**Background**

Teaching, food and quality-control laboratories run the same liquid chromatography method all day with one premixed solvent. They need a compact isocratic HPLC system that is complete: solvent supply, pump, injection, column oven, UV and refractive index detection, and a touch screen. We are an instrument maker with sheet-metal and machine shops. We expect to build 150 systems a year and sell them at a middle price.

**Goals**

- Deliver 0.01 to 10 ml/min at up to 400 bar, as evenly as possible.
- Inject on command in under 0.5 s.
- Detect at any chosen wavelength from 190 to 500 nm, and by refractive index with the optics held steady at up to 55 °C.
- Hold the column at 5 to 85 °C. Take columns up to 350 mm over their ends.
- Carry 10 kg of solvent bottles on top.
- Catch leaks, keep them off the electrics and stop the drives.
- Let the user reach the pump's seals and check valves, and the injection valve, from the front without unstacking.

**Constraints**

- At most 720 mm wide, 600 mm deep and 580 mm high with 500 ml bottles in place.
- At most 40 kg dry, in units of no more than 16 kg, so that one person can carry each.
- 230 V mains through IEC C14 inlets, at most 300 W in all; RJ45 network.
- High-pressure ports are 10-32 UNF, coned, for 1/16 inch capillary. Suction tube is 1/8 inch.
- Wetted parts must stand water, methanol and acetonitrile.
- The user cuts and lays the capillaries between the units. Clip-on front covers are a separate job; leave points to hold them.
- The volume doesn't pay for injection moulds. Our grinders do round bores and shafts only.

---

## What 400 bar and 10 ml/min ask for

A 1/8 inch piston (3.175 mm) has 7.92 mm² of area, so 400 bar puts 7.92 × 40 = 317 N on it. A 5 mm stroke moves 40 µl, so 10 ml/min needs about 250 turns a minute. The work per turn gives a mean camshaft torque of 40 N/mm² × 39.6 mm³ / 2π = 0.25 N m.

## Fitting five units on one bench

Two housings, each 361 mm wide, are stacked at 158 mm. The oven stands on their left, the tablet hangs on the right and the bottle tray lies on top. The refractive index (RI) detector is at the bottom, so the UV lamp's heat rises away from it. Pump, valve and UV detector share the upper housing.

| Choice | Taken | Alternative | Why it loses |
|---|---|---|---|
| Layout | two housings stacked | housings side by side | 2 × 361 + 132 = 854 mm wide; limit 720 |
| Division | pump, valve and UV together | a housing for each, plus RI | 4 × 158 = 632 mm before the bottles; limit 580 |
| Pump | two pistons in series | one piston | no flow during its 200° suction stroke |
| | | two in parallel | four check valves instead of two |
| Cam follower | rocker with roller | roller on the push rod | about 50 N sideways on the rod, which also needs a guide against turning |
| Oven | Peltier elements | resistance heater | can't cool to 5 °C |

## Keeping solvent and electrics apart

A steel wall 40 mm behind the front edge divides each housing: fittings in front, motors, supplies and control boards behind. Of the boards, only those for the status lamps and the UV sample diode stay in front, each in a pocket of its own. The bottle tray drips into the upper leak tray, and that into the lower one. A 1.5 mm weir at each leak tray's drain keeps enough liquid back to wet a sensor.

The RI optics are wet but must sit behind the wall. They therefore stand over a drip pan, whose tube leads through the wall to the leak tray. The oven has its own sump, sensor and drain.

The pressure transducer is screwed into its sensor body from behind the wall. A leak at its nose seal would run back along the thread and down behind the wall, where solvent may catch fire. So a 1.2 mm weep hole in front of the wall leads it to the leak tray, and an O-ring under the transducer's shoulder shuts the way back.

## Steady flow from two cams

The first cam draws for 200° and pushes for 160°. The second is calculated so that the two together deliver evenly. Both lobes are on one piece, so the 1.1 N m peak of the first (317 N × 3.58 mm per radian) is partly returned by the second without passing through a key. The lobes can't be ground here; they are milled, then case-hardened.

Each piston's holder is pressed on its push rod by a spring and floats sideways, so only the seals guide the sapphire. The head is 316 steel. If a check valve leaks round its outside, the 5 mm wall in front of its 9 mm bore sees 40 × (9.5² + 4.5²) / (9.5² − 4.5²) = 63 MPa.

## A valve that seals and still turns

Six ports meet the rotor on a 2.6 mm radius. Their mouths are only 8 mm apart, and a fitting's hexagon is 9.2 mm over its corners, so the ports fan out at 30°.

Two disc springs press the rotor seal with 2.85 kN. Less its grooves, the face is 56 mm², which gives 51 MPa, and 42 MPa when all three grooves push back at 400 bar, or 40 MPa. Disc springs may be 7.5 % weak, which leaves 39 MPa, so their force has to be measured and shimmed before release. The seal is glass-filled PPS on a steel face, whose hard chrome isn't in the model yet. The stator's screws come from behind and leave its front to the fittings.

## Torque, axis by axis

| Axis | Needed | Available |
|---|---|---|
| Camshaft | 0.25 N m mean | 1.2 N m motor × 60/24 belt = 3 N m holding; 1.5 rated |
| Valve | 1.5 to 3.5 N m, an estimate | 4 N m rated, through a 20:1 gearbox |
| Grating | under 0.1 N m, an estimate | 0.06 × 8 = 0.48 N m holding; 0.24 rated |
| Zero glass | under 0.01 N m, an estimate | 0.03 N m rated |

At 300°/s the valve turns its 60° in 0.2 s.

## Light and temperature

A 1,200 lines/mm grating with 34° between its beams needs 11.5° of turn for 190 to 500 nm; its stop pins allow 15°. The lamp house stands on four insulators with its own heat sink, clear of the optical block.

The RI bench is a thick aluminium trough in 10 mm of foam. At 55 °C it loses roughly 0.13 m² × 3.5 W/m²K × 35 K = 16 W. Water at 10 ml/min takes another 0.167 g/s × 4.18 J/gK × 35 K = 24 W, which leaves the 40 W heater no reserve.

The oven loses about 0.9 W/K through 8 mm foam and its glass door: 54 W at 85 °C and 18 W at 5 °C, in a 25 °C room. Warming water at 10 ml/min to 85 °C takes 42 W more, so 96 W in all. Two Peltier elements take 86 W at full current.

## Materials and processes for 150 a year

| Pieces | Material | Process and what it asks |
|---|---|---|
| Housings | steel DC01, 1.5 mm | laser, brake, powder coat; bare spots for earthing |
| Pump head, flow cell, RI cell blocks | stainless 316 | milled, passivated |
| Stator, sensor body | stainless 316 | turned; ports cut on the mill |
| Twin cam, push rods, rockers | 16MnCr5 | milled or turned, case-hardened |
| Drive block, optical block, RI bench | aluminium 6061-T6 | milled; corner radii for long cutters |
| Rotor seal | PPS-GF40 | turned, grooves milled |
| Leak trays, drip pan, bottle tub | PP | vacuum formed; draft and round edges |
| Trims, tablet jaws, tray front | PA12 | printed and painted, no mould |
| Oven caps | flame-retardant PP | routed from plate |
| Heat sinks, door stiles | aluminium 6063-T6 | sawn from extrusions |
| Combs, keypad | EPDM, silicone | pressed in simple two-part moulds |

Motors, bearings, belt, optics, lamp, check valves, piston seals, fans and supplies are bought.

## Wiring

Each housing and the oven has its own inlet, 24 V 108 W supply and controller board. In the stacked housings the mains also passes a switch that the lid holds closed. One driver board type serves all five places, so some sockets stay empty. In the stacked housings the leads of the leak and pressure sensors are tied down along the floor, and the sample diode's lead on the UV unit's lid; the others hang between their ends.

## Assembly and service

Pump drive, valve drive, UV unit and RI bench are built on the bench and lowered in behind the walls. Valve and pump head go on from the front. Rear panel, lid and sides follow. Then the units are stacked.

Four long screws in front free the pump head, and the wash housing with the rear seals follows it. Two screws free the valve; its off-centre tang goes back into the drive one way only. The cover magnets and a locating lug are in the trims.

## Check against the brief

| Target | Verdict |
|---|---|
| 400 bar, 0.01 to 10 ml/min | torque met by calculation, speed only if the liquid's compression is left out; flow at 400 bar and evenness to be tested |
| Injection under 0.5 s | 0.2 s by calculation; to be tested, as the seal's friction is an estimate |
| 190 to 500 nm | missed above about 380 nm, where a filter against second-order light is lacking; one must swing into the beam there, by a drive still to be worked out; below that the range is met and accuracy is to be tested |
| RI optics steady at up to 55 °C | heater power not shown at 10 ml/min; a stronger heater has to be worked out within the 300 W; steadiness to be tested |
| Column at 5 to 85 °C | missed at 85 °C, as by calculation the cut-outs can trip first; heating power covers the losses, but for 10 ml/min a solvent preheater has to be worked out; 5 °C isn't shown until cooling power is worked out from the Peltier elements' curves; both ends are to be tested |
| 350 mm columns | met, 430 mm between the caps |
| 10 kg of bottles | to be tested; the lower lid sees about 85 MPa if a 60 mm strip carries each foot |
| Leaks | catching met in layout; slow leaks are found late, so the leak trays need sumps; the RI detector and oven can stop the pump only over the network, so a wired stop line is needed; response to be tested |
| Front access | met for pump and valve |
| 720 × 600 × 580 mm | met, 652 × 530 × 523 mm |
| 40 kg; 16 kg a unit | about 35 kg, heaviest unit about 14 kg; both estimates, to be weighed |
| 300 W | 10.2 A × 24 V = 245 W, or 288 W at an assumed supply efficiency of 85 %; a thin margin, which the preheater and the stronger RI heater would use up, so a power limit shared by the units has to be worked out; to be tested |
| Mains, network and tube connections; points for the covers | met: three C14 inlets and RJ45 sockets; coned 10-32 UNF ports, 1/4-28 for the 1/8 inch suction tube; two magnets in each trim |
| Solvents | met by choice of material: the O-rings at the vent needle and the transducer are FFKM, as FKM may swell in methanol and isn't fit for acetonitrile; seal life is open and to be tested |
| Middle price | not costed; to be done before release |

These weak spots stay open:

- The cams don't allow for the liquid's compression, so at high pressure some pulsation remains, and the motor must run faster for the same flow. The controller speeds up the cam while the first piston compresses the liquid, guided by the pressure sensor. The drive is laid out for 255 turns a minute, hardly more than 10 ml/min takes without compression, so whether the motor can go faster under load is to be tested.
- One full motor step turns the grating 0.225°, about 6 nm. Wavelength setting depends on microstepping.
- At full Peltier current the outer sink gets hot, so for cooling the controller limits the current, guided by the thermistor on that sink.
- The oven's inner sink has about 0.059 m² of fins. At an assumed 40 W/m²K, 54 W makes it 23 K hotter than the air, so at 85 °C it reaches 108 °C. Its cut-outs are for 110 °C, but bimetal ones may open 5 K early, so they can trip. To stay at 95 °C it needs 54 / (40 × 10) = 0.135 m² for the losses alone, and the room for that has to be worked out. Cut-outs for 100 °C could trip even then, and the 40 W/m²K is a guess.
- A leak tray needs about 17 ml before its sensor is wet, so slow leaks are found late. The tray needs a sump under the sensor.
- Changing the lamp means lifting off the tray and the lid. That would bare live mains terminals and the lit ultraviolet lamp, so a two-pole switch under the lid cuts the mains behind the inlet. The inlet's tabs and the switch's feed tabs stay live, so the leads sit on them with fully insulated receptacles.
- The tablet is charged off the system, and reaches it through the laboratory's wireless router. The buyer is still to be asked whether that will do.

The model below is still without the filter, the larger inner sink, the preheater, the stronger RI heater, the leak sumps, the stop line and the stator's hard chrome, and all hold up its release. The pump's speed control is software and can follow, but the motor's speed must be tested before.

design.py (build123d, millimetres) builds the pieces and their assembly, and ends with product, the parts list, where each made piece names the folder of its shop programs. Its other words: bodies: what moves as one, the first standing still; joins: how the copies of a body hold; joints: a tree, each at 0 in the pose drawn; stops: copies that meet at the end of a range; couples: gears, screws, belts and cables; followers: pushed along until they touch; springs: their two ends; cables: drawn only; order: each copy with the way it comes from, and how far; show: about six seconds of the product at work; carries: the load of its use; yearly: how many are made in a year; spec: the ratings, loads, sizes and flows of such a product; drives: what moves each axis. Part 1 of 6:

FILE: design.py
"""Compact isocratic HPLC system: RI detector, docking housing with UV detector, pump and valve, bottle tray, column oven, tablet."""

import math
from collections import defaultdict
from functools import cache

from build123d import *


RIGHT, LEFT, REAR, FRONT, UP, DOWN = (Vector(v) for v in ((1, 0, 0), (-1, 0, 0), (0, 1, 0), (0, -1, 0), (0, 0, 1), (0, 0, -1)))
SIDES = (-1, 1)

# ---- Standards
PITCH = {2.5: 0.45, 3: 0.5, 4: 0.7, 5: 0.8, 6: 1}  # ISO metric coarse
CLEAR = {2.5: 2.9, 3: 3.4, 4: 4.5}
CLINCH_HOLE = {3: 4.2, 4: 5.4}
PORT_D, PORT_PITCH, PORT_THREAD = 4.826, 0.794, 5  # 10-32 UNF port for 1/16 inch capillary
CAPILLARY, CAPILLARY_BORE = 1.6, 0.6  # 1/16 inch
PORT_CORE, PORT_MOUTH, PORT_TAPER, PORT_SEAT = 6.3, 3.4, 40, 10.8  # its cone: depth and diameter at the start, angle; depth at which the capillary bottoms
PORT_NOSE = 2  # the cone ends here, just past the ferrule's nose, and not in the pilot
PORT_CONE = PORT_CORE + (PORT_MOUTH - PORT_NOSE) / 2 / math.tan(math.radians(PORT_TAPER / 2))
SUCTION_D, SUCTION_PITCH, SUCTION_THREAD, SUCTION_FLOOR = 6.35, 0.907, 5.5, 7  # 1/4-28 UNF flat-bottom port for 1/8 inch tube
LEAD_IN, TIGHT = 0.4, 0.02  # a reamed hole for a pin or a ring that is pressed in is so much under size
GROMMET, SMALL_GROMMET = (5, 8, 11), (4, 6, 9)  # bore, hole, outside
POINT = math.tan(math.radians(20)) / 2  # height of a 140 degree drill point for each mm of diameter

# ---- Stacked housing; origin on the bench under the middle of its front edge
WIDTH, STACK, FOOT_H = 361, 158, 10
DEPTH = 490
SHEET, THIN, PLATE = 1.5, 1, 3  # bent with an inside radius of one thickness
HALF, BEND = WIDTH / 2, 2 * SHEET
INNER, FLOOR, CEILING = HALF - SHEET, FOOT_H + SHEET, STACK - SHEET
BASE_TOP, LID_SKIRT, SEAM = 42, 122, 0.3
SIDE_Z = (BASE_TOP + LID_SKIRT) / 2
WALL_Y, WALL_LIP, RETURN = 40, 4, 22  # wet wall, front edge of its flanges, width of other flanges
WALL_BACK = WALL_Y + SHEET
FOOT_D, FOOT_SEAT = 30, 3
FEET = [(s * 150, y) for s in SIDES for y in (75, 440)]
CASE_SCREWS_Y, SIDE_SCREWS_Z, LID_SCREW_Z = (22, DEPTH - 13), (SIDE_Z - 22, SIDE_Z + 22), 140  # the sheet is too thin to countersink, so their button heads stand proud
WALL_FIXINGS = [(s * 168, WALL_Y + 12) for s in SIDES]
REAR_FIXINGS = [(s * 168, DEPTH - 12) for s in SIDES]
VENT_Y, VENT, VENT_PITCH, VENT_COUNT = 66, (3, 3), (6, 11), (7, 5)
BOND_AT = (126, 128)  # the wall's earth screw
COMB_Y, COMB_SLOT, COMB_PITCH = (-2, 10), 5, 8.5
TOP_COMB, SIDE_COMB = (110, 11, 3), (LID_SKIRT - BASE_TOP - 2 * SEAM, 12.5, 2)  # length, thickness, width of the slots; the top ones grip 1/8 inch tube
COMB_GRIP = 0.3  # its groove is so much narrower than the sheet
TRIM_LOW, TRIM_FACE, TRIM_NOSE, TRIM_WALL = 139.5, -5, -18, 2
TRIM_BLOCK = (70, 170, 154)  # from, to, top
TRIM_POSTS, TRIM_POST = [(66, 146.5), (169, 146.5)], (7, 13)
TRIM_SLOTS, TRIM_SLOT = (92, 160), (6, 2.5, 1)  # on top of the status block: length, width, depth
TRIM_MAGNETS, TRIM_PIP = [(62, 149.5), (174, 154)], (140, 147.5)
STATUS_BLOCK, STATUS_FACE = (82, 170, 132, 152), -20
STATUS_X, STATUS_Z, STATUS_Y = 126, 142, -11  # middle of the board's parts side
KEY_Z, KEY_H, KEYPAD_WEB, KEYPAD_POSTS = 145.5, 4.5, 1.5, 33
KEYS = [(98.5, 11), (111, 11), (123.5, 11), (146, 26)]  # three lamps and the standby key: middle, width
LEAK_TRAY, LEAK_TOP, LEAK_WALL = (351, -33, WALL_Y - 0.5), 21, 1.7  # width, front, back
LEAK_NOTCH, LEAK_NOSE = (50, -19), (8, -25)  # half width, front
LEAK_POSTS, LEAK_POST_H = [(s * 120, 15) for s in SIDES], 6
LEAK_SENSOR = (-29, 26)
LEAK_DRAIN_Y, LEAK_DRAIN, LEAK_WEIR = -16, (8, 11, 13), 1.5  # bore, hole, flange; its rim keeps enough back to wet the sensor

# ---- Electrics
FAN, FAN_T, FAN_PITCH, FAN_BORE, FAN_HUB = 80, 25, 71.5, 76.4, 35
FAN_HOLES = [(a * FAN_PITCH / 2, b * FAN_PITCH / 2) for a in SIDES for b in SIDES]
SUPPLY, SUPPLY_HOLES = (129, 97, 30), [(a * 52.5, b * 38.5) for a in SIDES for b in SIDES]
LAMP_SUPPLY, LAMP_SUPPLY_HOLES = (100, 60, 32), [(a * 44, b * 24) for a in SIDES for b in SIDES]
INLET_CUT, LAN_CUT, LAN_SCREW = (47.5, 27.5), (16.5, 14), 14  # IEC 60320 C14, RJ45
REAR_FAN, REAR_INLET, REAR_LAN, REAR_EARTH = (-110, 84), (120, 80), (-10, 70), (60, 60)
BASE_EARTH, FLOOR_LANE, FLOOR_TIES, TIE_H = (30, 445), -46, (115, 270), 4.5  # leads are tied down along the lane
BOARD_T, BOARD_POST, POLE = 1.6, 8, 1.2  # each pin of a two-pole socket stands so far from its middle
CONTROLLER, CONTROLLER_HOLES = (130, 90), [(a * 60, b * 40) for a in SIDES for b in SIDES]
CONTROLLER_SOCKETS = {"bus 1": (-44, -38), "bus 2": (-28, -38), "bus 3": (-12, -38), "light 1": (4, -38), "light 2": (17, -38), "pressure": (30, -38), "leak": (44, -38),
                      "out 1": (-58, -20), "out 2": (-58, -6), "out 3": (-58, 8), "source": (-58, 22), "supply": (56, 22), "status": (58, 2), "heat 1": (58, -14), "heat 2": (58, -25), "lan": (-10, 31)}
LAN_PEGS = (3.17, [(s * 5.715, 3.67) for s in SIDES])  # holes for the RJ45 jack, from its middle
DRIVER, DRIVER_HOLES = (64, 50), [(a * 27.5, b * 20.5) for a in SIDES for b in SIDES]
DRIVER_SOCKETS = {"bus": (0, 19), "motor": (0, -19), "index": (-27, 0)}
DIODE_BOARD, DIODE_HOLES, DIODE_SOCKET = (38, 26), [(s * 15.5, 0) for s in SIDES], (0, 8.5)
DIODE_WINDOW = 14
STATUS_BOARD, STATUS_HOLES, STATUS_SOCKET = (76, 15), [(s * 34.5, -4) for s in SIDES], (0, -3)
SUPPLY_AT, CONTROLLER_AT, LAMP_SUPPLY_AT = (118, 364), (-5, 375), (-125, 372)
DRIVERS_AT, ZERO_DRIVER_AT = {"grating": (-115, 270), "pump": (15, 280), "valve": (119, 220)}, (-125, 345)
BARRIER_SLOT, BARRIER_SCREWS = 6.7, [(28.5, s * 9.5) for s in SIDES]  # light barrier: height of its slot; screws, from the shaft that it reads
PILLAR = (12, 32)
LID_SWITCH, LID_SWITCH_AT, LID_SWITCH_HOLES = (26, 24, 16), (142, 141), [(s * 8, 0) for s in SIDES]  # on the rear panel, under its top flange
LID_PLUNGER, LID_POLES, LID_TAB = (4, 8), {"L": 5, "N": -5}, 8  # plunger: diameter, distance from the panel; height of each pole's tabs; their length

# ---- Pump; origin on the front of the drive block, between the pistons
PUMP_AT, PRESSURE = (20.5, WALL_BACK, 76), 400  # bar
HEAD_W, HEAD_H, HEAD_R, HEAD_EDGE, HEAD_MARK = 51, 42, 5, 1, 16
HEAD_T, WASH_T, RETAINER_T = 22, 14, 9.5
HEAD_BACK = -RETAINER_T - WASH_T
HEAD_SCREWS, HEAD_SINK = [(a * 20, b * 15.5) for a in SIDES for b in SIDES], 4.5
HEAD_DOWELS, RETAINER_SCREWS = [(0, s * 7) for s in SIDES], [(0, s * 14.5) for s in SIDES]
PISTON_X = (10.5, -10.5)  # the first draws solvent, the second stores it
PISTON_D, PISTON_L, PISTON_SET, CHAMBER, SEAL = 3.175, 50, 9, (3.6, 15), (6.35, 3.5)
BACKUP = (8, 3)
CARTRIDGE, CARTRIDGE_Z = (8.8, 7), 4  # check valve, and its seat from the piston
BUSHING_AF, BUSHING_NECK, BUSHING_L, BUSHING_TAP = 13, 12.5, 18, 11.5
FITTING_OUT, FITTING_HEX = 2, 4.5
LINK_TOP, WASH_TUBE = 47, 18
STROKE, DRAW = 5, 200  # 40 microlitres a turn; degrees of the suction stroke
ROD_Y, ROD_L, ROD_D = 3.5, 38, 8  # piston holder and push rod together, fully forward
PISTON_NOSE, PISTON_COLLAR, PISTON_LAND = (7.5, 13.5), (11.5, 2), (3, 1)  # diameters and lengths of the holder
ROD_START = PISTON_NOSE[1] + PISTON_COLLAR[1] + PISTON_LAND[1]
SPRING_D, SPRING_WIRE, SPRING_FREE, SPRING_COILS, SPRING_BORE = 10.5, 1, 31, 6, (13, 25.5)
ROD_BUSH = (ROD_D, 12, 12)
BLOCK_W, BLOCK_L, BLOCK_Z, BAY_W, BAY_Y = 58, 107.5, (-34, 24), 42, (38.5, 99.5)  # drive block and its cam bay
ROCKER_L, ROCKER_W, ROCKER_NOSE, ROCKER_FORK, ROCKER_BUSH = 24, 12, 11, 6, (6, 10, 20.8)
ROLLER_D, ROLLER_Y = 16, ROD_Y + ROD_L + ROCKER_NOSE
FORK_FLOOR, FORK_END = -ROLLER_D / 2 - 0.5, ROCKER_L - 9
PIVOT = (ROLLER_Y + STROKE / 2, -ROCKER_L)
CAM_Y, CAM_W, CAM_L, CAM_WAIST, CAM_BOSS = ROLLER_Y + 25, 8, 41.8, 20, 14.5
SHAFT_D, SHAFT_X, KEY = 10, (-47.5, 53), (3, 20)
SHAFT_PRESS, CAM_PRESS, CAM_SEAT, KEYWAY, ROD_PLAY, BUSH_PLAY = 0.005, 0.01, 26, 1.4, 0.04, 0.1  # the 6000 bearings are k5 on the shaft and float in H7 seats
BRACKET_SCREWS = [(y, z) for y in (30, 103.5) for z in (-27, 17)]
BRACKET_Y, STAY_Y, BRACKET_TOP, BRACKET_FOOT = (23, 196), (23, 112), 35, 30
BRACKET_FIXINGS = [(BLOCK_W / 2 + 21, y) for y in (50, 180)]
STAY_FIXINGS = [(-BLOCK_W / 2 - 21, y) for y in (50, 100)]
PULLEY_TEETH, BELT_TEETH, BELT_PITCH, BELT_W, BELT_SPAN = (60, 24), 100, 3, 9, 85.26  # HTD 3M
PULLEY_X, PULLEY_HUB, PULLEY_L = BLOCK_W / 2 + PLATE + 1, 7.5, 20.2
MOTOR_Y = CAM_Y + BELT_SPAN
NEMA23, NEMA17, NEMA11 = (56.4, 56, 47.14, 38.1), (42.3, 40, 31, 22), (28, 32, 23, 22)  # side, length, screw pitch, pilot
INDEX_D, INDEX_T, INDEX_HUB = 40, 1.5, (20, 8)

# ---- Pressure sensor with vent valve; z runs forward from the wall
SENSOR_AT, SENSOR_D, KNOB, KNOB_FLUTES = (-34, WALL_Y, 77), 35, (16, 10), 16
SENSOR_L, SENSOR_FLOW, SENSOR_VENT, NEEDLE_SEAT, SENSOR_TAP, SENSOR_CORE = 40, 15.5, 20.5, 19, 11.5, 13
SENSOR_SCREWS, NEEDLE_D, NEEDLE_LIFT, VENT_OPEN = [(s * 13, 0) for s in SIDES], 5, 1, 810
NEEDLE_TIP, NEEDLE_NECK, SEAT_D = (3.5, 2, 2), (3, 7, 13), 2  # tip: diameter, length, shank; neck: diameter, from, to; mouth of the seat
NEEDLE_STOP = NEEDLE_SEAT + NEEDLE_NECK[1] + NEEDLE_LIFT * VENT_OPEN / 360 + 1.5  # an M3 screw in the neck keeps the O-ring in its bore
VENT_BEND, VENT_DROP = 3.2, 21
SENSOR_WEEP, TRANSDUCER_SEAL, TRANSDUCER_SEAT = (1.2, 12.25), (10, 1.5), (13.6, 0.7)  # weep hole: diameter, z; O-ring: bore, section; its seat: diameter, depth

# ---- Injection valve; z runs forward from the wall
VALVE_AT, VALVE_D, FLANGE_L, FLANGE_EAR, FLANGE_SCREW = (119, WALL_Y, 71), 48, 70, 18, 29
BODY_TOP, RING_TOP, STATOR_TOP, SPRING_FLOOR = 29, 37, 55, 12.7
PORT_CIRCLE, PORT_TILT, PORT_BOSS, PORT_ANGLES = 8, 30, (4.5, 11), range(90, 450, 60)  # radii; the ports fan out so that neighbouring nuts turn past each other
PORT_MARK = (12.5, -60)
SEAL_CIRCLE, SEAL_BORE, SWITCH_ANGLE = PORT_CIRCLE - PORT_SEAT * math.sin(math.radians(PORT_TILT)), 0.75, 60
GROOVE = (1.1, 0.4)
ROTOR_SEAL, ROTOR_FACE, ROTOR_PIN, ROTOR_PINS = (20, 4), 9.3, 2.5, (7.5, (0, 100, 230))  # its face bears 51 MPa; the pins take it one way only
VALVE_SCREWS, VALVE_DOWELS = (18.5, (90, 210, 330)), (19, (30, 150))  # radius, angles
VALVE_HEAD, VALVE_SHAFT, TANG_Y, TANG_Z, TANG_PLAY = (22, 8), 12, (-1.5, 3.5), (-10, 0.5), 0.06  # the tang is off centre, and enters the coupling one way only
DISC_H, THRUST, ISOLATION = 1.65, (12, 26, 9), (22, 28, 3)  # each disc spring is pressed 0.4, to 2.85 kN
STOP_R, STOP_FROM, STOP_SET = 11.5, 120, 11
MOUNT, MOUNT_GAP, MOUNT_BACK, MOUNT_LEG, MOUNT_FOOT = (70, 70, 36), 47, 5, 40, 4
MOUNT_STUDS = [(a * FLANGE_SCREW, b * 28) for a in SIDES for b in SIDES]  # welded to the back of the wall
COUPLING_D, COUPLING_Z, COUPLING_WAIST, FLAG_D = 29, -0.5, (20, -17.5), 42
MOUNT_Z = -SHEET - MOUNT[2]
FLAG_Z = MOUNT_Z + MOUNT_BACK + BARRIER_SLOT - INDEX_T / 2
GEARBOX, GEARBOX_RATIO, GEARBOX_SCREWS, GEARBOX_SHAFT = (42, 48), 20, (14, (45, 135, 225, 315)), (8, 20)

# ---- UV detector; origin where the beam leaves the optical block
UV_AT, HOLDER, HOLDER_R, HOUSING_EDGE, SLIDE = (-114.5, WALL_BACK, 75.5), 53, 5, 1, (37, 7)
HOLDER_T, HOLDER_SINK, HOLDER_SLOT, COVER_T, HOUSING_T = 24, 15, 20, 2, 22
THUMB_SCREWS, SLIDE_SCREW = [(20, 19.5), (-20, -19.5)], 15.25
HOLDER_SCREWS, HOLDER_LEAD = [(s * 20, 5) for s in SIDES], (0, 20.5)
CELL, CELL_R, CELL_BORE, CELL_PATH, CELL_PORT = (24, 23.8), 3.2, 1.1, 10, (4.2, 2)  # side, length; the ports lie on a diagonal
WINDOW, WINDOW_THREAD, DIODE_LEDGE = (12, 2), (14, 1, 4.5), 6  # thread: diameter, pitch, depth
GASKET, SQUEEZE = 0.5, 0.04  # PTFE film, and how far each side is pressed in
GASKET_FITTED = GASKET - 2 * SQUEEZE
OPTIC_X, OPTIC_L, OPTIC_Z, OPTIC_FLOOR, SHELF_Z = (-36, 59), 140, (-32, 14), -18, -28
OPTIC_STEP, SHELF_STEP, POCKET_R = (19, 68, 104), 115, 6.5  # the lamp house stands in the block's corner
OPTIC_OUTLINE = [(OPTIC_X[0], 0), (OPTIC_X[1], 0), (OPTIC_X[1], OPTIC_STEP[1]), OPTIC_STEP[:2], OPTIC_STEP[::2], (OPTIC_X[0], OPTIC_STEP[2])]
OPTIC_ROOM = [(-28, 42), (17, 42), (17, 10), (53, 10), (53, 56), (26, 56), (14, 68), (14, 98), (-28, 98)]  # light enters and leaves it only through the two slits
SPLITTER_ROOM = ((-28, 12), (10, 34))
GRATING_Y, MIRROR_AT, LAMP_AT = 78.5, (39, 21), (39, 92)
ENTRANCE_Y, EXIT_Y, SPLITTER_Y = 60, 38, 22
ROUND_SLIT, SLIT_SEAT, SLIT_STOP, SLIT = (12.7, 2), 12.8, 6, (0.5, 5)  # 1/2 inch mounts; the hole behind them; the opening
LAMP_HOUSE, LAMP_GAP, LAMP_WELL, LIGHT_TUBE = ((22, 62), (71, 116), 21), 4, (30, 42), (8, 12)  # x, y and top; air gap under it; diameters and lengths
LAMP_FEET, LAMP_PROBE = [(x, y) for x in (26, 55) for y in (76, 111)], (79, 0)
LAMP_SINK_AT, LAMP_SINK_L, LAMP_SINK_SCREWS = (60, LAMP_HOUSE[1][1], 14), 80, [(x, z) for x in (-26, -8.7) for z in (-22, -8)]
INTAKE, INTAKE_PITCH, INTAKE_COUNT = (4, 50), 8, 10  # slots in the base, under the lamp's heat sink
FOLD = math.degrees(math.atan2(MIRROR_AT[0], GRATING_Y - MIRROR_AT[1]))  # between the beams at the grating
GRATING, GRATING_TURN, GRATING_RANGE = (25, 6), FOLD / 2 + 9.1, [-4, 11]  # 254 nm as drawn; 190 to 500 nm lie from -2.3 to 9.2 degrees
UV_OPTICS = [(MIRROR_AT, FOLD / 2, "Mirror"), ((0, SPLITTER_Y), 45, "Beam splitter")]
OPTIC_LID_SCREWS, OPTIC_LID = [(-32, 6), (54, 5), (54, 62), (14.5, 99.5), (-31, 99)], 2
LAMP_SCREWS = [(LAMP_AT[0] + s * 14, LAMP_AT[1] + s * 14) for s in SIDES]
UV_PILLARS = [(-28, 130), (48, 93)]
POST, POST_SPIGOT, POST_SLOT, POST_PIN, PLATE_OPTIC = (18, 10), (8, 6.5), 4, (2.5, 6.8), (16, 24, 2)  # its dowel: diameter, radius
MODULE, LEVER_TEETH, PINION_TEETH, LEVER_T, LEVER_HUB, LEVER_ARM, LEVER_W, LEVER_STOP = 0.5, 160, 20, 3, (14, 7), 25, 8, 16
GRATING_MOTOR_Y = GRATING_Y + MODULE * (LEVER_TEETH + PINION_TEETH) / 2
LEVER_Z, LEVER_SPRING = OPTIC_Z[0] - BARRIER_SLOT + LEVER_T / 2, (6, 0.5, 24, 34)  # spring: outside, wire, free, fitted
GRATING_BEARING, GRATING_SEAT = (6, 13, 5), 12.99

# ---- RI detector; the bench's origin is the middle of its lower front edge
RI_PORTS, RI_PORT, RI_PORT_L = [(39.5, 58), (39.5, 102)], (17, 8), 15  # in, out
CARRIER_SCREWS = [(x, 25) for x in (-168, 0, 168)]
CARRIER_W, CARRIER_END, CARRIER_PILLARS = 350, 295, [(s * 150, 280) for s in SIDES]
CARRIER_Z, FOAM = FLOOR + PILLAR[1] + SHEET, 10
PAN_X, PAN_Y, PAN_H, PAN_Z = (-145, 105), (47.5, 299), 7, CARRIER_Z + LEAK_WALL  # drip pan under all that is wet behind the wall
PAN_DRAIN_AT, PAN_DRAIN, DRAIN_TUBE, DRAIN_BEND, SPOUT = (10, 58), (7, 9, 6), (4, 3), 8, (33, 23.5)  # hole, outside, drop; outside, bore; y and z of its end
BENCH_AT, BENCH, BENCH_WALL, BENCH_FLOOR, BEAM_Z = (-70, 66, PAN_Z + FOAM), (64, 200, 56), 8, 14, 32
BENCH_FEET = [(s * 20, y) for s in SIDES for y in (30, 150)]
BENCH_LID_SCREWS = [(s * 28, y) for s in SIDES for y in (6, BENCH[1] - 6)]
RI_MIRROR_Y, RI_CELL_Y, RI_LENS, RI_SPLITTER, RI_SLIT = 22, 55, (0, 95), (0, 148), (0, 178)  # slit and diodes lie in the focus of the lens
RI_OPTICS = [(RI_LENS, 0, "Lens"), (RI_SPLITTER, -45, "Beam splitter"), (RI_SLIT, 0, "Slit")]
MIRROR_MOUNT, MIRROR_FEET, MIRROR_SCREWS = (25, 9, 16), [(s * 8, 12.5) for s in SIDES], [(s * 8.5, BEAM_Z + s * 8.5) for s in SIDES]  # side; its frame from, to
ZERO_Y, ZERO_GLASS, ZERO_HOLDER, ZERO_SHAFT = 163, (12, 2, 16), (14, 17.5), 10  # tilted 40 degrees, it shifts the slit's image 0.5
BENCH_DRAIN = (20, RI_CELL_Y)
RI_BLOCK, RI_CELL, RI_SEAT, RI_CLAMP, RI_PASSAGE = (30, 28, 12), (10, 10, 14), 1.5, 10, 2.5
SPOOL_Y, HEATER_Y, RI_CUTOUT = 122, 110, (170, 30)
SPOOL = (30, 24, 12)
RI_PASSES = [(135, 20), (83, 44), (27, 20), (27, 44)]  # capillaries: inlet, sample out, reference in and out
HOOD_X, HOOD_Y, HOOD_H, HOOD_LEAD = 60, (-4, 218), 64, (205, 42)  # inside the foam
FLUSH_AT, FLUSH_SCREWS = (85, 120), [(0, s * 15) for s in SIDES]

# ---- Column oven; origin on the bench under its middle, level with the housings' front edge
OVEN_FOOT, OVEN_FOOT_SEAT, OVEN_FEET = (10, 5), 4.5, [(s * 48, y) for s in SIDES for y in (-8, 262)]
OVEN_AT, OVEN_W, OVEN_H, CAP_T, CAP_R, CAP_EDGE, OVEN_WINDOW = (-254, 0, OVEN_FOOT[1] - OVEN_FOOT_SEAT), 132, 450, 10, 6, 4, 98
OVEN_Y, SHELL_Y, SHELL_FLANGE, SHELL_LUG_Y = (-33, 277), (-16, 273.5), 17, 120
OVEN_MID, OVEN_IN = OVEN_H / 2, OVEN_H - 2 * CAP_T
LINER_W, LINER_Y, BAFFLE_Y, OVEN_FOAM = 112, 100, 22, 8
CAP_SCREWS = {"baffle": (30, 33), "liner": (35, 109), "side": (56.5, 135), "corner": (56.5, 245)}
OVEN_REAR_SCREWS = [(s * 56.5, z) for s in SIDES for z in (45, OVEN_MID, OVEN_H - 45)]
OVEN_VENTS, OVEN_SLOT = (205, (70, OVEN_MID, OVEN_H - 70)), (62, 3, 8, 9)  # length, width, pitch, count
SUMP, SUMP_DEPTH = [(46, -10), (46, 18), (22, 18), (22, 97)], 2  # its right half; it leads drips to the leak sensor
OVERFLOW_AT, OVERFLOW, OVERFLOW_Z = (-32, 58), (4, 16, 1), 5.5  # bore; width and depth of its ledge; it leaves on the left, for a 4 mm waste hose
SINK, SINK_BASE, SINK_FINS, SINK_FIN = (80, 30, 150), 8, 10, 2
PELTIER, PELTIER_X, COLD_BLOCK, SINK_CLAMP, SINK_PROBE = (30, 4), 15.5, 13, 30, (26, 60)
COLD_SCREWS = [(0, s * 8) for s in SIDES]
OVEN_CUTOUT, OVEN_LEAD, LINER_EARTH = 55, (30, 120), (-30, 70)
GUIDE_GAP, AIR_PROBE = 2.3, (-30, 240)
OVEN_INLET, OVEN_LAN, OVEN_EARTH, OVEN_SUPPLY_Z, OVEN_CONTROLLER_Z, OVEN_DRIVER_Z = (-18, 40), (29, 40), (35, 72), 165, 305, 402
STILE, DOOR_Y, DOOR_GAP, PANE_T, REBATE = (11, 13), -25.5, 0.5, 4, 4
HINGE_X, HINGE_PIN, DOOR_SWING, HORN = 56.5, (6, 6), 100, 11
STILE_L, DOOR_MAGNETS = OVEN_IN - 2 * (DOOR_GAP + PLATE), [(56, s * 150) for s in SIDES]
STILE_TAP, DOOR_MAGNET = 10, (6, 5)
COLUMN_AT, COLUMN_D, COLUMN_STEPS = (-3, 8, 233), 8, (70, 82, 89, 94, 102)  # from its middle: sleeve, nut, collar, plug, end
CLIP_D, CLIP_T, CLIP_Z, CLIP_MAGNET = 30, 6, 237.5, (20, 4)
CLIP_ARM, CLIP_L, CLIP_MOUTH = 1, 16, 7.4  # the column leaves it with about half the magnet's pull

# ---- Bottle tray; origin under its feet
TRAY_AT, TRAY_H, TRAY_Y, TRAY_DRAFT, TRAY_R, TRAY_WALL = (0, 0, 2 * STACK), 75, (-25, DEPTH), 1.5, 8, 3.2
TRAY_TOP, TRAY_FOOT, TRAY_FEET = FOOT_H + TRAY_H, 20, [(s * 145, y) for s in SIDES for y in (30, 440)]
RIBS_Y, RIB, INLAY_T = (75, 180, 285, 390), (250, 16, 5), 4
INLAY_Z = FOOT_H + TRAY_WALL + RIB[2] + INLAY_T
FASCIA_END, FASCIA_LOW, FASCIA_T, DRAIN_Y, DRAIN = 74, 22, (3.5, 8), -9, (9, 7, 6.5)  # drain: root, tip, drop
FASCIA_SNAPS, SNAP_TONGUE = [(-140, 60), (40, 60)], (12, 1.5, 1.1)  # width, thickness, height of its barb
FASCIA_CHANNEL, FINGER_HOLE = (18, 4.2), 28  # for the 1/8 inch suction tubes
BOTTLES, BOTTLE_D, BOTTLE_SHOULDER, BOTTLE_NECK, CAP = [(-81.5, 75), (77, 75)], 71, 133, 160, (40, 21)

# ---- Tablet; origin in the middle of its back
TABLET_AT, TABLET, SCREEN = (257, 8, 80.5), (150, 93, 9), (121, 71)
TOP_JAW, LOW_JAWS, JAW_PAD, ARM_H, ARM_T = 46, (18, 26), (40, 4, 2), 62, 2.5
BACK_PLATE, JAW_T, JAW_LEG, JAW_SCREW_Z, TOP_JAW_SCREWS, PAD_SQUEEZE = (140, 80), 3, 4, 33, 12, 0.3
JAW_LIP = 2  # the lips reach over the bezel, so that a finger can't lever the tablet out


# ---------------------------------------------------------------- features that many pieces share
def at(point, z=UP, x=None):
    """The place at a point with its z along one direction, and its x along another."""
    return Location(Plane(point, x_dir=x or (REAR if abs(z.X) > 0.9 else RIGHT), z_dir=z))


def polar(radius, angles):
    return [(radius * math.cos(math.radians(a)), radius * math.sin(math.radians(a))) for a in angles]


def shifted(points, by, turned=False):
    """A hole pattern moved to a place, and perhaps turned a quarter."""
    return [(by[0] + (v if turned else u), by[1] + (u if turned else v)) for u, v in points]


def at_x(x, points):
    return [(x, y, z) for y, z in points]


def at_y(y, points):
    return [(x, y, z) for x, z in points]


def at_z(z, points):
    return [(x, y, z) for x, y in points]


def across(y):
    """The sketch plane at y, seen from the front; it extrudes forward."""
    return Plane.XZ.offset(-y)


def block(xs, ys, zs, mode=Mode.ADD):
    with Locations((sum(xs) / 2, sum(ys) / 2, sum(zs) / 2)):
        Box(abs(xs[1] - xs[0]), abs(ys[1] - ys[0]), abs(zs[1] - zs[0]), mode=mode)


def span(size, middle=0):
    return middle - size / 2, middle + size / 2


def rod(d, start, length, way=UP, mode=Mode.ADD):
    with Locations(at(start, way)):
        Cylinder(d / 2, length, align=(Align.CENTER, Align.CENTER, Align.MIN), mode=mode)


def slab(plane, size, radius, length, middle=(0, 0), mode=Mode.ADD, taper=0):
    """An extruded rectangle with round corners."""
    with BuildSketch(plane) as outline, Locations(middle):
        RectangleRounded(*size, radius)
    extrude(outline.sketch, length, dir=plane.z_dir, taper=taper, mode=mode)


def hexagon(flats, z, length, mode=Mode.ADD):
    with BuildSketch(Plane.XY.offset(z)) as outline:
        RegularPolygon(flats / 2, 6, major_radius=False)
    extrude(outline.sketch, length, mode=mode)


def turned(*profile, mode=Mode.ADD):
    """Revolves a closed profile of (diameter, z) about z."""
    with BuildSketch(Plane.XZ) as section:
        Polygon(*[(d / 2, z) for d, z in profile], align=None)
    revolve(section.sketch, Axis.Z, mode=mode)


def sleeve(bore, outside, length, edge=0.3):
    turned((bore, 0), (outside - 2 * edge, 0), (outside, edge), (outside, length - edge), (outside - 2 * edge, length), (bore, length))


def drill(profile, side, mouths):
    """Holes of a profile of (diameter, depth), which open toward a side."""
    points = [(0, 0, 0), *((d / 2, 0, -depth) for d, depth in profile), (0, 0, -profile[-1][1])]
    tool = Solid.revolve(Face(Wire.make_polygon(list(dict.fromkeys(points)))), 360, Axis.Z)
    with Locations(*[at(mouth, side) for mouth in mouths]):
        add(tool, mode=Mode.SUBTRACT)


def plain(d, depth, start=0):
    return [(d, start), (d, depth)]


def blind(d, depth, start=0):
    return [*plain(d, depth, start), (0, depth + d * POINT)]


def seat(d, depth):
    return [(d + 2 * LEAD_IN, 0), *plain(d, depth, LEAD_IN)]


def dowel_hole(d, depth):
    return [*seat(d, depth), (0, depth + d * POINT)]


def core(d, pitch):
    return round((d - pitch) * 20) / 20


def tapped(d, depth):
    return plain(d, depth) + blind(core(d, PITCH[d]), depth + 2 * PITCH[d], depth)


def sunk(d, head, depth):
    """Clearance for a socket screw, with its counterbore."""
    return plain(2 * d, head) + plain(CLEAR[d], depth, head)


def port():
    """10-32 UNF coned port; the capillary bottoms in its pilot."""
    return plain(PORT_D, PORT_THREAD) + plain(core(PORT_D, PORT_PITCH), PORT_CORE, PORT_THREAD) + [(PORT_MOUTH, PORT_CORE), (PORT_NOSE, PORT_CONE)] + plain(CAPILLARY, PORT_SEAT, PORT_CONE)


def ported(bore, depth):
    """A port with the passage behind it."""
    return port() + blind(bore, depth, PORT_SEAT)


def flange(a, b, out, way, length, t=SHEET):
    """Bends a flange of an outside length along the outer corner a to b: the sheet runs out to that corner, and the flange leaves it along way."""
    with BuildSketch(Plane(a, x_dir=out, z_dir=out.cross(way))) as section:
        with Locations((-2 * t, 2 * t)):
            Circle(2 * t)
            Circle(t, mode=Mode.SUBTRACT)
            Rectangle(2 * t, 2 * t, align=(Align.MIN, Align.MAX), mode=Mode.INTERSECT)
            with Locations((t, 0)):
                Rectangle(t, length - 2 * t, align=Align.MIN)
    extrude(section.sketch, (Vector(b) - Vector(a)).length, dir=Vector(b) - Vector(a))


def cutouts(plane, size, middles, t=SHEET, radius=0.5):
    with BuildSketch(plane) as windows, Locations(*middles):
        RectangleRounded(*size, radius)
    extrude(windows.sketch, t, dir=plane.z_dir, mode=Mode.SUBTRACT)


def mains_cutouts(y, inlet, lan, earth):
    """Mains inlet, network socket and earth stud in a rear panel whose outer face lies at y."""
    cutouts(across(y), INLET_CUT, [inlet])
    cutouts(across(y), LAN_CUT, [lan])
    drill(plain(CLEAR[3], SHEET), REAR, at_y(y, [(lan[0] + s * LAN_SCREW, lan[1]) for s in SIDES]))
    drill(plain(4, SHEET), REAR, at_y(y, [earth]))


def post_pins(optics):
    return [shifted(polar(POST_PIN[1], [angle + 90]), place)[0] for place, angle, _ in optics]


def post_holes(floor, under, optics):
    """Seats of the optic posts, with their screws and dowels from below."""
    places = [place for place, _, _ in optics]
    drill(seat(POST_SPIGOT[0], POST_SPIGOT[1] + 0.5), UP, at_z(floor, places))
    drill(sunk(3, 3.2, floor - under), DOWN, at_z(under, places))
    drill(seat(POST_PIN[0] - TIGHT, floor - under), DOWN, at_z(under, post_pins(optics)))


# ---------------------------------------------------------------- housings
def base(screws, standoffs):
    with BuildPart() as pan:
        block(span(WIDTH - 2 * BEND), (0, DEPTH), (FOOT_H, FLOOR))
        for s in SIDES:
            flange((s * HALF, 0, FOOT_H), (s * HALF, DEPTH, FOOT_H), RIGHT * s, UP, BASE_TOP - FOOT_H)
        drill(plain(CLINCH_HOLE[4], SHEET), UP, at_z(FLOOR, FEET))
        drill(plain(CLINCH_HOLE[3], SHEET), UP, at_z(FLOOR, LEAK_POSTS + shifted(CONTROLLER_HOLES, CONTROLLER_AT) + standoffs))
        drill(plain(CLEAR[3], SHEET), UP, at_z(FLOOR, WALL_FIXINGS + REAR_FIXINGS + shifted(SUPPLY_HOLES, SUPPLY_AT, True) + screws[3]))
        drill(plain(CLEAR[4], SHEET), UP, at_z(FLOOR, screws[4]))
        drill(plain(4, SHEET), UP, at_z(FLOOR, [BASE_EARTH]))
    return pan.part


@cache
def make_dock_base():
    screws = {3: shifted(LAMP_SUPPLY_HOLES, LAMP_SUPPLY_AT, True), 4: shifted(BRACKET_FIXINGS + STAY_FIXINGS, PUMP_AT) + shifted(UV_PILLARS, UV_AT)}
    with BuildPart() as pan:
        add(base(screws, [hole for place in DRIVERS_AT.values() for hole in shifted(DRIVER_HOLES, place)]))
        with BuildSketch(Plane.XY.offset(FOOT_H)), Locations((UV_AT[0] + LAMP_SINK_AT[0], UV_AT[1] + LAMP_SINK_AT[1] + SINK[1] - SINK_BASE)), GridLocations(INTAKE_PITCH, 0, INTAKE_COUNT, 1):
            SlotOverall(*INTAKE[::-1], rotation=90)
        extrude(amount=SHEET, mode=Mode.SUBTRACT)
    return pan.part


@cache
def make_ri_base():
    return base({3: [], 4: CARRIER_PILLARS}, shifted(DRIVER_HOLES, ZERO_DRIVER_AT))


@cache
def make_lid():
    with BuildPart() as lid:
        block(span(WIDTH - 2 * BEND), (0, DEPTH), (CEILING, STACK))
        for s in SIDES:
            flange((s * HALF, 0, STACK), (s * HALF, DEPTH, STACK), RIGHT * s, DOWN, STACK - LID_SKIRT)
            drill(plain(CLEAR[3], SHEET), RIGHT * s, [(s * HALF, y, LID_SCREW_Z) for y in CASE_SCREWS_Y])
        block(span(TOP_COMB[0] + 2 * SEAM), (0, COMB_Y[1] + SEAM), (CEILING, STACK), Mode.SUBTRACT)
    return lid.part


@cache
def make_side_panel():
    """The right one; turned over, it is the left one."""
    front, height = COMB_Y[1] + SEAM, SIDE_COMB[0]
    with BuildPart() as panel:
        block((-SHEET, 0), (front, DEPTH), span(height))
        with BuildSketch(Plane.YZ), Locations((VENT_Y, 0)), GridLocations(*VENT_PITCH, *VENT_COUNT):
            RectangleRounded(*VENT, 0.5)
        extrude(amount=-SHEET, mode=Mode.SUBTRACT)
        drill(plain(CLEAR[3], SHEET), RIGHT, [(0, y, z - SIDE_Z) for y in CASE_SCREWS_Y for z in SIDE_SCREWS_Z])
    return panel.part


def bulkhead(y, screws_y, reach):
    """A plate across the housing behind y, with side and top flanges that reach forward."""
    back, low, high = y + SHEET, FLOOR + BEND, CEILING - BEND
    block(span(2 * (INNER - BEND)), (y, back), (low, high))
    flange((BEND - INNER, back, CEILING), (INNER - BEND, back, CEILING), UP, FRONT, reach)
    for s in SIDES:
        flange((s * INNER, back, low), (s * INNER, back, high), RIGHT * s, FRONT, reach)
        drill(plain(CLINCH_HOLE[3], SHEET), RIGHT * s, [(s * INNER, screws_y, z) for z in (*SIDE_SCREWS_Z, LID_SCREW_Z)])


def front_wall():
    bulkhead(WALL_Y, CASE_SCREWS_Y[0], WALL_BACK - WALL_LIP)
    flange((BEND - INNER, WALL_Y, FLOOR), (INNER - BEND, WALL_Y, FLOOR), DOWN, REAR, RETURN)
    drill(plain(CLINCH_HOLE[3], SHEET), DOWN, at_z(FLOOR, WALL_FIXINGS))
    drill(plain(CLEAR[3], SHEET), FRONT, [(s * x, WALL_Y, z) for s in SIDES for x, z in TRIM_POSTS])
    drill(plain(CLEAR[4], SHEET), FRONT, at_y(WALL_Y, [BOND_AT]))
    drill(plain(6.4, SHEET), FRONT, at_y(WALL_Y, [LEAK_SENSOR]))
    drill(plain(GROMMET[1], SHEET), FRONT, [(STATUS_X, WALL_Y, STATUS_Z)])


@cache
def make_dock_wall():
    uv, sensor, pump, valve = (place[::2] for place in (UV_AT, SENSOR_AT, PUMP_AT, VALVE_AT))
    with BuildPart() as wall:
        front_wall()
        cutouts(across(WALL_BACK), (HEAD_W + 0.8, HEAD_H + 0.8), [pump], radius=HEAD_R + 0.4)
        for d, places in ((VALVE_D - 3, [valve]), (17, [sensor]), (8, [uv]), (SMALL_GROMMET[1], shifted([HOLDER_LEAD], uv)), (CLEAR[3], shifted(HOLDER_SCREWS, uv)),
                          (CLEAR[4], shifted(SENSOR_SCREWS, sensor) + shifted([(s * FLANGE_SCREW, 0) for s in SIDES], valve))):
            drill(plain(d, SHEET), FRONT, at_y(WALL_Y, places))
    return wall.part


@cache
def make_ri_wall():
    with BuildPart() as wall:
        front_wall()
        drill(plain(10.3, SHEET), FRONT, at_y(WALL_Y, RI_PORTS))
        drill(plain(CLEAR[3], SHEET), FRONT, at_y(WALL_Y, CARRIER_SCREWS))
        drill(plain(DRAIN_TUBE[0] + 0.5, SHEET), FRONT, [(PAN_DRAIN_AT[0], WALL_Y, SPOUT[1])])
    return wall.part


@cache
def make_rear_panel():
    with BuildPart() as panel:
        bulkhead(DEPTH - SHEET, CASE_SCREWS_Y[1], RETURN)
        flange((BEND - INNER, DEPTH, FLOOR), (INNER - BEND, DEPTH, FLOOR), DOWN, FRONT, RETURN)
        drill(plain(CLINCH_HOLE[3], SHEET), DOWN, at_z(FLOOR, REAR_FIXINGS))
        mains_cutouts(DEPTH, REAR_INLET, REAR_LAN, REAR_EARTH)
        drill(plain(CLEAR[3], SHEET), REAR, at_y(DEPTH, shifted(LID_SWITCH_HOLES, LID_SWITCH_AT)))
        drill(plain(LID_PLUNGER[0] + 2, SHEET), UP, [(LID_SWITCH_AT[0], DEPTH - SHEET - LID_PLUNGER[1], CEILING)])
        drill(plain(CLEAR[4], SHEET), REAR, at_y(DEPTH, shifted(FAN_HOLES, REAR_FAN)))
        with BuildSketch(across(DEPTH)):
            for rise in range(-30, 31, 6):  # finger-safe grille over the fan
                with Locations((REAR_FAN[0], REAR_FAN[1] + rise)):
                    SlotOverall(round(2 * math.sqrt((FAN_BORE / 2) ** 2 - rise ** 2)) - 2, 4)
        extrude(amount=SHEET, mode=Mode.SUBTRACT)
    return panel.part


def comb(length, thickness, width, slots):
    """Tube guide; its outer face is z = 0, and its groove grips the edge of the wall's flange."""
    with BuildPart() as strip:
        block(span(length), COMB_Y, (-thickness, 0))
        block(span(length), (WALL_LIP, COMB_Y[1]), span(SHEET - COMB_GRIP, -1.5 * SHEET), Mode.SUBTRACT)
        with BuildSketch(), Locations(*[(k * COMB_PITCH, COMB_Y[0]) for k in slots]):
            SlotOverall(2 * COMB_SLOT, width, rotation=90)
        extrude(amount=-thickness, mode=Mode.SUBTRACT)
    return strip.part


@cache
def make_top_comb():
    return comb(*TOP_COMB, [s * k for s in SIDES for k in (1.5, 2.5, 3.5, 4.5, 5.5)])


@cache
def make_side_comb():
    return comb(*SIDE_COMB, range(-2, 3))


def trim(s):
    """What both top trims have; s is the side."""
    start, (near, far, top) = TOP_COMB[0] / 2 + SEAM, TRIM_BLOCK
    block((s * start, s * HALF), (TRIM_FACE, 0), (TRIM_LOW, STACK))
    block((s * (HALF - 7.5), s * HALF), (TRIM_FACE, 0), (LID_SKIRT, TRIM_LOW))
    with BuildSketch(across(TRIM_FACE)) as nose:
        Polygon((s * near, TRIM_LOW), (s * near, top), (s * far, top), (s * far, top - 4), (s * (far + 6), top - 4), (s * (far + 6), TRIM_LOW - 8), (s * far, TRIM_LOW - 8), (s * far, TRIM_LOW), align=None)
        fillet(nose.vertices().sort_by_distance((s * near, top))[0], 4)
    extrude(nose.sketch, TRIM_FACE - TRIM_NOSE, dir=FRONT)


def trim_posts(s):
    for x, z in TRIM_POSTS:
        slab(across(WALL_Y), TRIM_POST, 1.5, WALL_Y - TRIM_FACE - 1, (s * x, z))
    drill(plain(2.3, 11), REAR, [(s * x, WALL_Y, z) for x, z in TRIM_POSTS])
    drill(plain(4.2, 2), FRONT, [(s * x, TRIM_FACE, z) for x, z in TRIM_MAGNETS])


@cache
def make_left_trim():
    near, far, top = TRIM_BLOCK
    with BuildPart() as cap:
        trim(-1)
        strip, behind = (TRIM_LOW, STACK - TOP_COMB[1] - SEAM), COMB_Y[0] + COMB_SLOT  # under the comb; the tubes pass in front of it
        block((-TOP_COMB[0] / 2 - 3, TOP_COMB[0] / 2), (behind, behind + 3.5), strip)
        block((-TOP_COMB[0] / 2 - 6, -TOP_COMB[0] / 2 - SEAM), (TRIM_FACE, behind + 3.5), strip)
        block((-far, 17 - far), (TRIM_NOSE, TRIM_FACE), (TRIM_LOW - 5, TRIM_LOW))
        block((6 - far, -near - 3), (TRIM_NOSE + TRIM_WALL, 0), (TRIM_LOW + TRIM_WALL, top - TRIM_WALL), Mode.SUBTRACT)
        drill(plain(5, 0.6), FRONT, [(-TRIM_PIP[0], TRIM_NOSE, TRIM_PIP[1])])
        trim_posts(-1)
    return cap.part


@cache
def make_status_trim():
    left, right, low, high = STATUS_BLOCK
    with BuildPart() as cap:
        trim(1)
        block((left, right), (STATUS_FACE, 0), (low, high))
        block(span(40, STATUS_X), (TRIM_NOSE + 6, TRIM_FACE), (high, STACK - 1))  # the cover's locating lug
        cutouts(Plane.XY.offset(TRIM_BLOCK[2] - TRIM_SLOT[2]), TRIM_SLOT[:2], [(x, TRIM_NOSE + 5) for x in TRIM_SLOTS], TRIM_SLOT[2])
        block(span(STATUS_BOARD[0] + 2, STATUS_X), (STATUS_FACE + TRIM_WALL, 0), (low + TRIM_WALL, high - TRIM_WALL), Mode.SUBTRACT)
        for x, width in KEYS:
            cutouts(across(STATUS_FACE + TRIM_WALL), (width + 0.5, KEY_H + 0.5), [(x, KEY_Z)], TRIM_WALL, 1.5)
        bosses = shifted(STATUS_HOLES, (STATUS_X, STATUS_Z))
        for x, z in bosses:
            rod(5, (x, STATUS_FACE + TRIM_WALL, z), STATUS_Y - STATUS_FACE - TRIM_WALL, REAR)
        drill(plain(1.7, 6.5), REAR, at_y(STATUS_Y, bosses))
        trim_posts(1)
    return cap.part


@cache
def make_keypad():
    """Three lamp windows and the standby key on one web, whose front is y = 0."""
    with BuildPart() as pad:
        slab(across(KEYPAD_WEB), (70, KEY_H + 3), 1, KEYPAD_WEB, (0, 0))
        for x, width in KEYS:
            slab(across(0), (width, KEY_H), 1.25, TRIM_WALL + 0.5, (x - STATUS_X, 0))
        rod(3, (KEYS[-1][0] - STATUS_X, KEYPAD_WEB, 0), 2.7, REAR)  # presses the switch
        for s in SIDES:  # the board holds it in
            rod(3, (s * KEYPAD_POSTS, KEYPAD_WEB, 0), STATUS_Y - STATUS_FACE - TRIM_WALL - KEYPAD_WEB, REAR)
    return pad.part


def leak_tray_body(wall):
    """The outside of the leak tray, or with a wall the room in it."""
    (width, front, back), low = LEAK_TRAY, FLOOR + wall
    right = [(LEAK_NOSE[0], LEAK_NOSE[1]), (LEAK_NOSE[0] + 6, LEAK_NOTCH[1]), (LEAK_NOTCH[0], LEAK_NOTCH[1]), (LEAK_NOTCH[0], front), (width / 2, front), (width / 2, back)]
    with BuildPart() as body:
        with BuildSketch(Plane.XY.offset(LEAK_TOP)) as plan:
            Polygon(*right, *[(-x, y) for x, y in right[::-1]], align=None)
            fillet(plan.vertices(), 5)
            if wall:
                offset(amount=-wall)
        extrude(amount=LEAK_TOP - low, dir=DOWN, taper=2)
        fillet(body.edges().group_by(Axis.Z)[0], 2.5 - wall)
        top = FOOT_H + LEAK_POST_H + wall
        drill([(26 + wall, 0), (12 + wall, top - low)], DOWN, at_z(low, LEAK_POSTS))  # raised seats keep the screws dry
    return body.part


@cache
def make_leak_tray():
    with BuildPart() as tray:
        add(leak_tray_body(0))
        add(leak_tray_body(LEAK_WALL), mode=Mode.SUBTRACT)
        drill(plain(CLEAR[3], LEAK_TOP - FLOOR), UP, at_z(LEAK_TOP, LEAK_POSTS))
        drill(plain(LEAK_DRAIN[1], LEAK_WALL), DOWN, [(0, LEAK_DRAIN_Y, FLOOR)])
    return tray.part


@cache
def make_leak_drain():
    """It is welded into the tray's nose and drips into the tray below; the lowest one takes the 8 mm hose to the waste bottle."""
    (bore, hole, outside), top = LEAK_DRAIN, LEAK_WALL + LEAK_WEIR
    with BuildPart() as drain:
        turned((bore, -SHEET), (outside - 0.6, -SHEET), (outside, 0.3 - SHEET), (outside, 0), (hole - 0.1, 0), (hole - 0.1, top - 0.3), (hole - 0.7, top), (bore, top))
    return drain.part


def bare_board(size, holes, hole):
    with BuildPart() as board:
        Box(*size, BOARD_T, align=(Align.CENTER, Align.CENTER, Align.MIN))
        drill(plain(hole, BOARD_T), UP, at_z(BOARD_T, holes))
    return board.part


@cache
def make_controller_board():
    with BuildPart() as board:
        add(bare_board(CONTROLLER, CONTROLLER_HOLES, 3.2))
        drill(plain(LAN_PEGS[0], BOARD_T), UP, at_z(BOARD_T, shifted(LAN_PEGS[1], CONTROLLER_SOCKETS["lan"])))
    return board.part


@cache
def make_driver_board():
    return bare_board(DRIVER, DRIVER_HOLES, 3.2)


@cache
def make_photodiode_board():
    return bare_board(DIODE_BOARD, DIODE_HOLES, 2.7)


@cache
def make_uv_diode_board():
    return bare_board(DIODE_BOARD, DIODE_HOLES, 2.7)


@cache
def make_status_board():
    return bare_board(STATUS_BOARD, STATUS_HOLES, 2.7)


@cache
def make_pillar():
    with BuildPart() as pillar:
        turned((0, 0), (PILLAR[0] - 1, 0), (PILLAR[0], 0.5), (PILLAR[0], PILLAR[1] - 0.5), (PILLAR[0] - 1, PILLAR[1]), (0, PILLAR[1]))
        drill(tapped(4, 10), DOWN, [(0, 0, 0)])
        drill(tapped(4, 10), UP, [(0, 0, PILLAR[1])])
    return pillar.part


# ---------------------------------------------------------------- pump
def advance(piston, angle):
    """How far a piston has moved forward at a cam angle. The second makes up the first's delivery to a constant flow."""
    angle %= 360
    cycloid = lambda u: u - math.sin(2 * math.pi * u) / (2 * math.pi)
    pushed = STROKE * cycloid(max(angle - DRAW, 0) / (360 - DRAW))
    return STROKE * angle / 360 - pushed if piston else pushed - STROKE * cycloid(min(angle / DRAW, 1))


FORWARD = [max(advance(k, a) for a in range(360)) for k in (0, 1)]
BACKWARD = [min(advance(k, a) for a in range(360)) for k in (0, 1)]


def roller(piston, angle=0):
    """The roller's middle, as (y, z)."""
    y = ROLLER_Y + FORWARD[piston] - advance(piston, angle)
    return y, PIVOT[1] + math.sqrt(ROCKER_L ** 2 - (y - PIVOT[0]) ** 2)


def rocker_tilt(y):
    return math.degrees(math.asin((PIVOT[0] - y) / ROCKER_L))


def cam_outline(piston):
    """The roller's path as the cam sees it, less the roller's radius."""
    path = lambda a: Vector(roller(piston, a)[0] - CAM_Y, roller(piston, a)[1]).rotate(Axis.Z, -a)
    return [path(a) + (path(a + 0.1) - path(a - 0.1)).normalized().cross(UP) * ROLLER_D / 2 for a in range(0, 360, 5)]


SEAL_SEAT = seat(SEAL[0] - 0.05, SEAL[1])


def head_plate(back, thickness):
    """The outline that head, wash housing and retainer share, with the holes of their screws."""
    slab(across(back), (HEAD_W, HEAD_H), HEAD_R, thickness)
    drill(plain(CLEAR[4], thickness), REAR, at_y(back, HEAD_SCREWS))


@cache
def make_pump_head():
    front, middle = HEAD_BACK - HEAD_T, HEAD_BACK - HEAD_T / 2
    floor = HEAD_H / 2 - CARTRIDGE_Z
    with BuildPart() as head:
        head_plate(HEAD_BACK, HEAD_T)
        fillet(head.faces().sort_by(Axis.Y)[0].outer_wire().edges(), HEAD_EDGE)
        drill(plain(8, HEAD_SINK), FRONT, at_y(front, HEAD_SCREWS))
        drill(plain(HEAD_MARK, 1.5), FRONT, [(x, front, 0) for x in PISTON_X])
        drill(SEAL_SEAT + blind(*CHAMBER, SEAL[1]), REAR, [(x, HEAD_BACK, 0) for x in PISTON_X])
        drill(dowel_hole(3.05, 6), REAR, at_y(HEAD_BACK, HEAD_DOWELS))
        for s in SIDES:  # M10 x 1 for the bushings
            drill(plain(10, BUSHING_TAP) + plain(9, floor, BUSHING_TAP) + blind(1.6, HEAD_H / 2 - 1, floor), UP * s, [(x, middle, s * HEAD_H / 2) for x in PISTON_X])
    return head.part

@cache
def make_wash_housing():
    middle = HEAD_BACK + WASH_T / 2
    with BuildPart() as housing:
        head_plate(-RETAINER_T, WASH_T)
        drill(seat(*BACKUP) + plain(5, WASH_T, BACKUP[1]), FRONT, [(x, HEAD_BACK, 0) for x in PISTON_X])
        drill(SEAL_SEAT, REAR, [(x, -RETAINER_T, 0) for x in PISTON_X])
        drill(seat(3.05, WASH_T), REAR, at_y(-RETAINER_T, HEAD_DOWELS))
        drill(plain(4, 6) + blind(3.3, HEAD_W / 2 + PISTON_X[0], 6), LEFT, [(-HEAD_W / 2, middle, 0)])  # links both chambers; plugged
        drill(plain(CAPILLARY + 0.05, 5) + blind(1.5, HEAD_H / 2 - 1.5, 5), UP, [(x, middle, HEAD_H / 2) for x in PISTON_X])
    return housing.part


@cache
def make_piston_retainer():
    with BuildPart() as retainer:
        head_plate(0, RETAINER_T)
        drill(seat(4, RETAINER_T), REAR, [(x, 0, 0) for x in PISTON_X])
        drill(seat(3.05, RETAINER_T), REAR, at_y(0, HEAD_DOWELS))
        drill(sunk(3, 3.5, RETAINER_T), FRONT, at_y(-RETAINER_T, RETAINER_SCREWS))
    return retainer.part


@cache
def make_backup_washer():
    with BuildPart() as washer:
        sleeve(3.25, BACKUP[0] - 0.05, BACKUP[1])
    return washer.part


@cache
def make_blank_cartridge():
    """Stands in for a check valve beside the second piston; the land at each end is its seal."""
    (d, length), land, rise = CARTRIDGE, 4, 0.4
    with BuildPart() as blank:
        turned((1, 0), (land, 0), (d, rise), (d, length - rise), (land, length), (1, length))
    return blank.part


def bushing(bore):
    """M10 x 1; its nose presses a cartridge on its seat."""
    corners = BUSHING_AF + 1.5
    with BuildPart() as nipple:
        turned((0, 0), (8.6, 0), (10, 0.7), (10, BUSHING_NECK - 2), (8.5, BUSHING_NECK - 2), (8.5, BUSHING_NECK), (BUSHING_AF, BUSHING_NECK), (corners, BUSHING_NECK + 0.75),
               (corners, BUSHING_L - 0.75), (BUSHING_AF, BUSHING_L), (0, BUSHING_L))
        hexagon(BUSHING_AF, 0, BUSHING_L, Mode.INTERSECT)
        drill(bore, UP, [(0, 0, BUSHING_L)])
    return nipple.part


@cache
def make_valve_bushing():
    return bushing(port() + plain(1.2, BUSHING_L, PORT_SEAT))


@cache
def make_inlet_bushing():
    return bushing(plain(SUCTION_D, SUCTION_THREAD) + plain(core(SUCTION_D, SUCTION_PITCH), SUCTION_FLOOR, SUCTION_THREAD) + plain(1.6, BUSHING_L, SUCTION_FLOOR))


def capillary(path, outside=CAPILLARY, bore=CAPILLARY_BORE):
    with BuildSketch(Plane(path @ 0, z_dir=path % 0)) as section:
        Circle(outside / 2)
        Circle(bore / 2, mode=Mode.SUBTRACT)
    sweep(section.sketch, path)


BUSHING_TOP = CARTRIDGE_Z + CARTRIDGE[1] + BUSHING_L
LINK_LEG = LINK_TOP - PISTON_X[0] - (BUSHING_TOP - PORT_SEAT)
VENT_RUN, VENT_LEG = PORT_SEAT + FITTING_OUT + FITTING_HEX, VENT_DROP - VENT_BEND


@cache
def make_link_tube():
    r = PISTON_X[0]
    with BuildPart() as tube:
        with BuildLine(Plane.XZ) as path:
            Line((r, 0), (r, LINK_LEG))
            ThreePointArc((r, LINK_LEG), (0, LINK_LEG + r), (-r, LINK_LEG))
            Line((-r, LINK_LEG), (-r, 0))
        capillary(path.wire())
    return tube.part


@cache
def make_vent_tube():
    with BuildPart() as tube:
        with BuildLine(Plane.XZ) as path:
            FilletPolyline((0, 0), (VENT_RUN + VENT_BEND, 0), (VENT_RUN + VENT_BEND, -VENT_DROP), radius=VENT_BEND)
        capillary(path.wire())
    return tube.part


@cache
def make_wash_tube():
    with BuildPart() as tube:
        turned((1, 0), (CAPILLARY, 0), (CAPILLARY, WASH_TUBE), (1, WASH_TUBE))
    return tube.part


@cache
def make_piston_holder():
    """The spring keeps its land on the push rod; it floats sideways, so that only the seals guide the sapphire."""
    (nose, shoulder), (collar, t), land = PISTON_NOSE, PISTON_COLLAR, PISTON_LAND[0]
    with BuildPart() as holder:
        turned((0, 0), (nose - 1, 0), (nose, 0.5), (nose, shoulder), (collar, shoulder), (collar, shoulder + t), (land + 2, shoulder + t), (land, ROD_START), (0, ROD_START))
        drill(dowel_hole(3.25, PISTON_SET), DOWN, [(0, 0, 0)])
    return holder.part


@cache
def make_push_rod():
    d = ROD_D - ROD_PLAY
    with BuildPart() as push:
        turned((0, ROD_START), (d - 1, ROD_START), (d, ROD_START + 0.5), (d, ROD_L - 0.5), (d - 1, ROD_L), (0, ROD_L))
    return push.part


def coil(outside, wire, length):
    with BuildPart() as spring:
        turned((outside - 2 * wire, 0), (outside, 0), (outside, length), (outside - 2 * wire, length))
    return spring.part


def spring_length(piston):
    return ROD_Y + PISTON_NOSE[1] + FORWARD[piston]


@cache
def make_first_piston_spring():
    return coil(SPRING_D, SPRING_WIRE, spring_length(0))


@cache
def make_second_piston_spring():
    return coil(SPRING_D, SPRING_WIRE, spring_length(1))
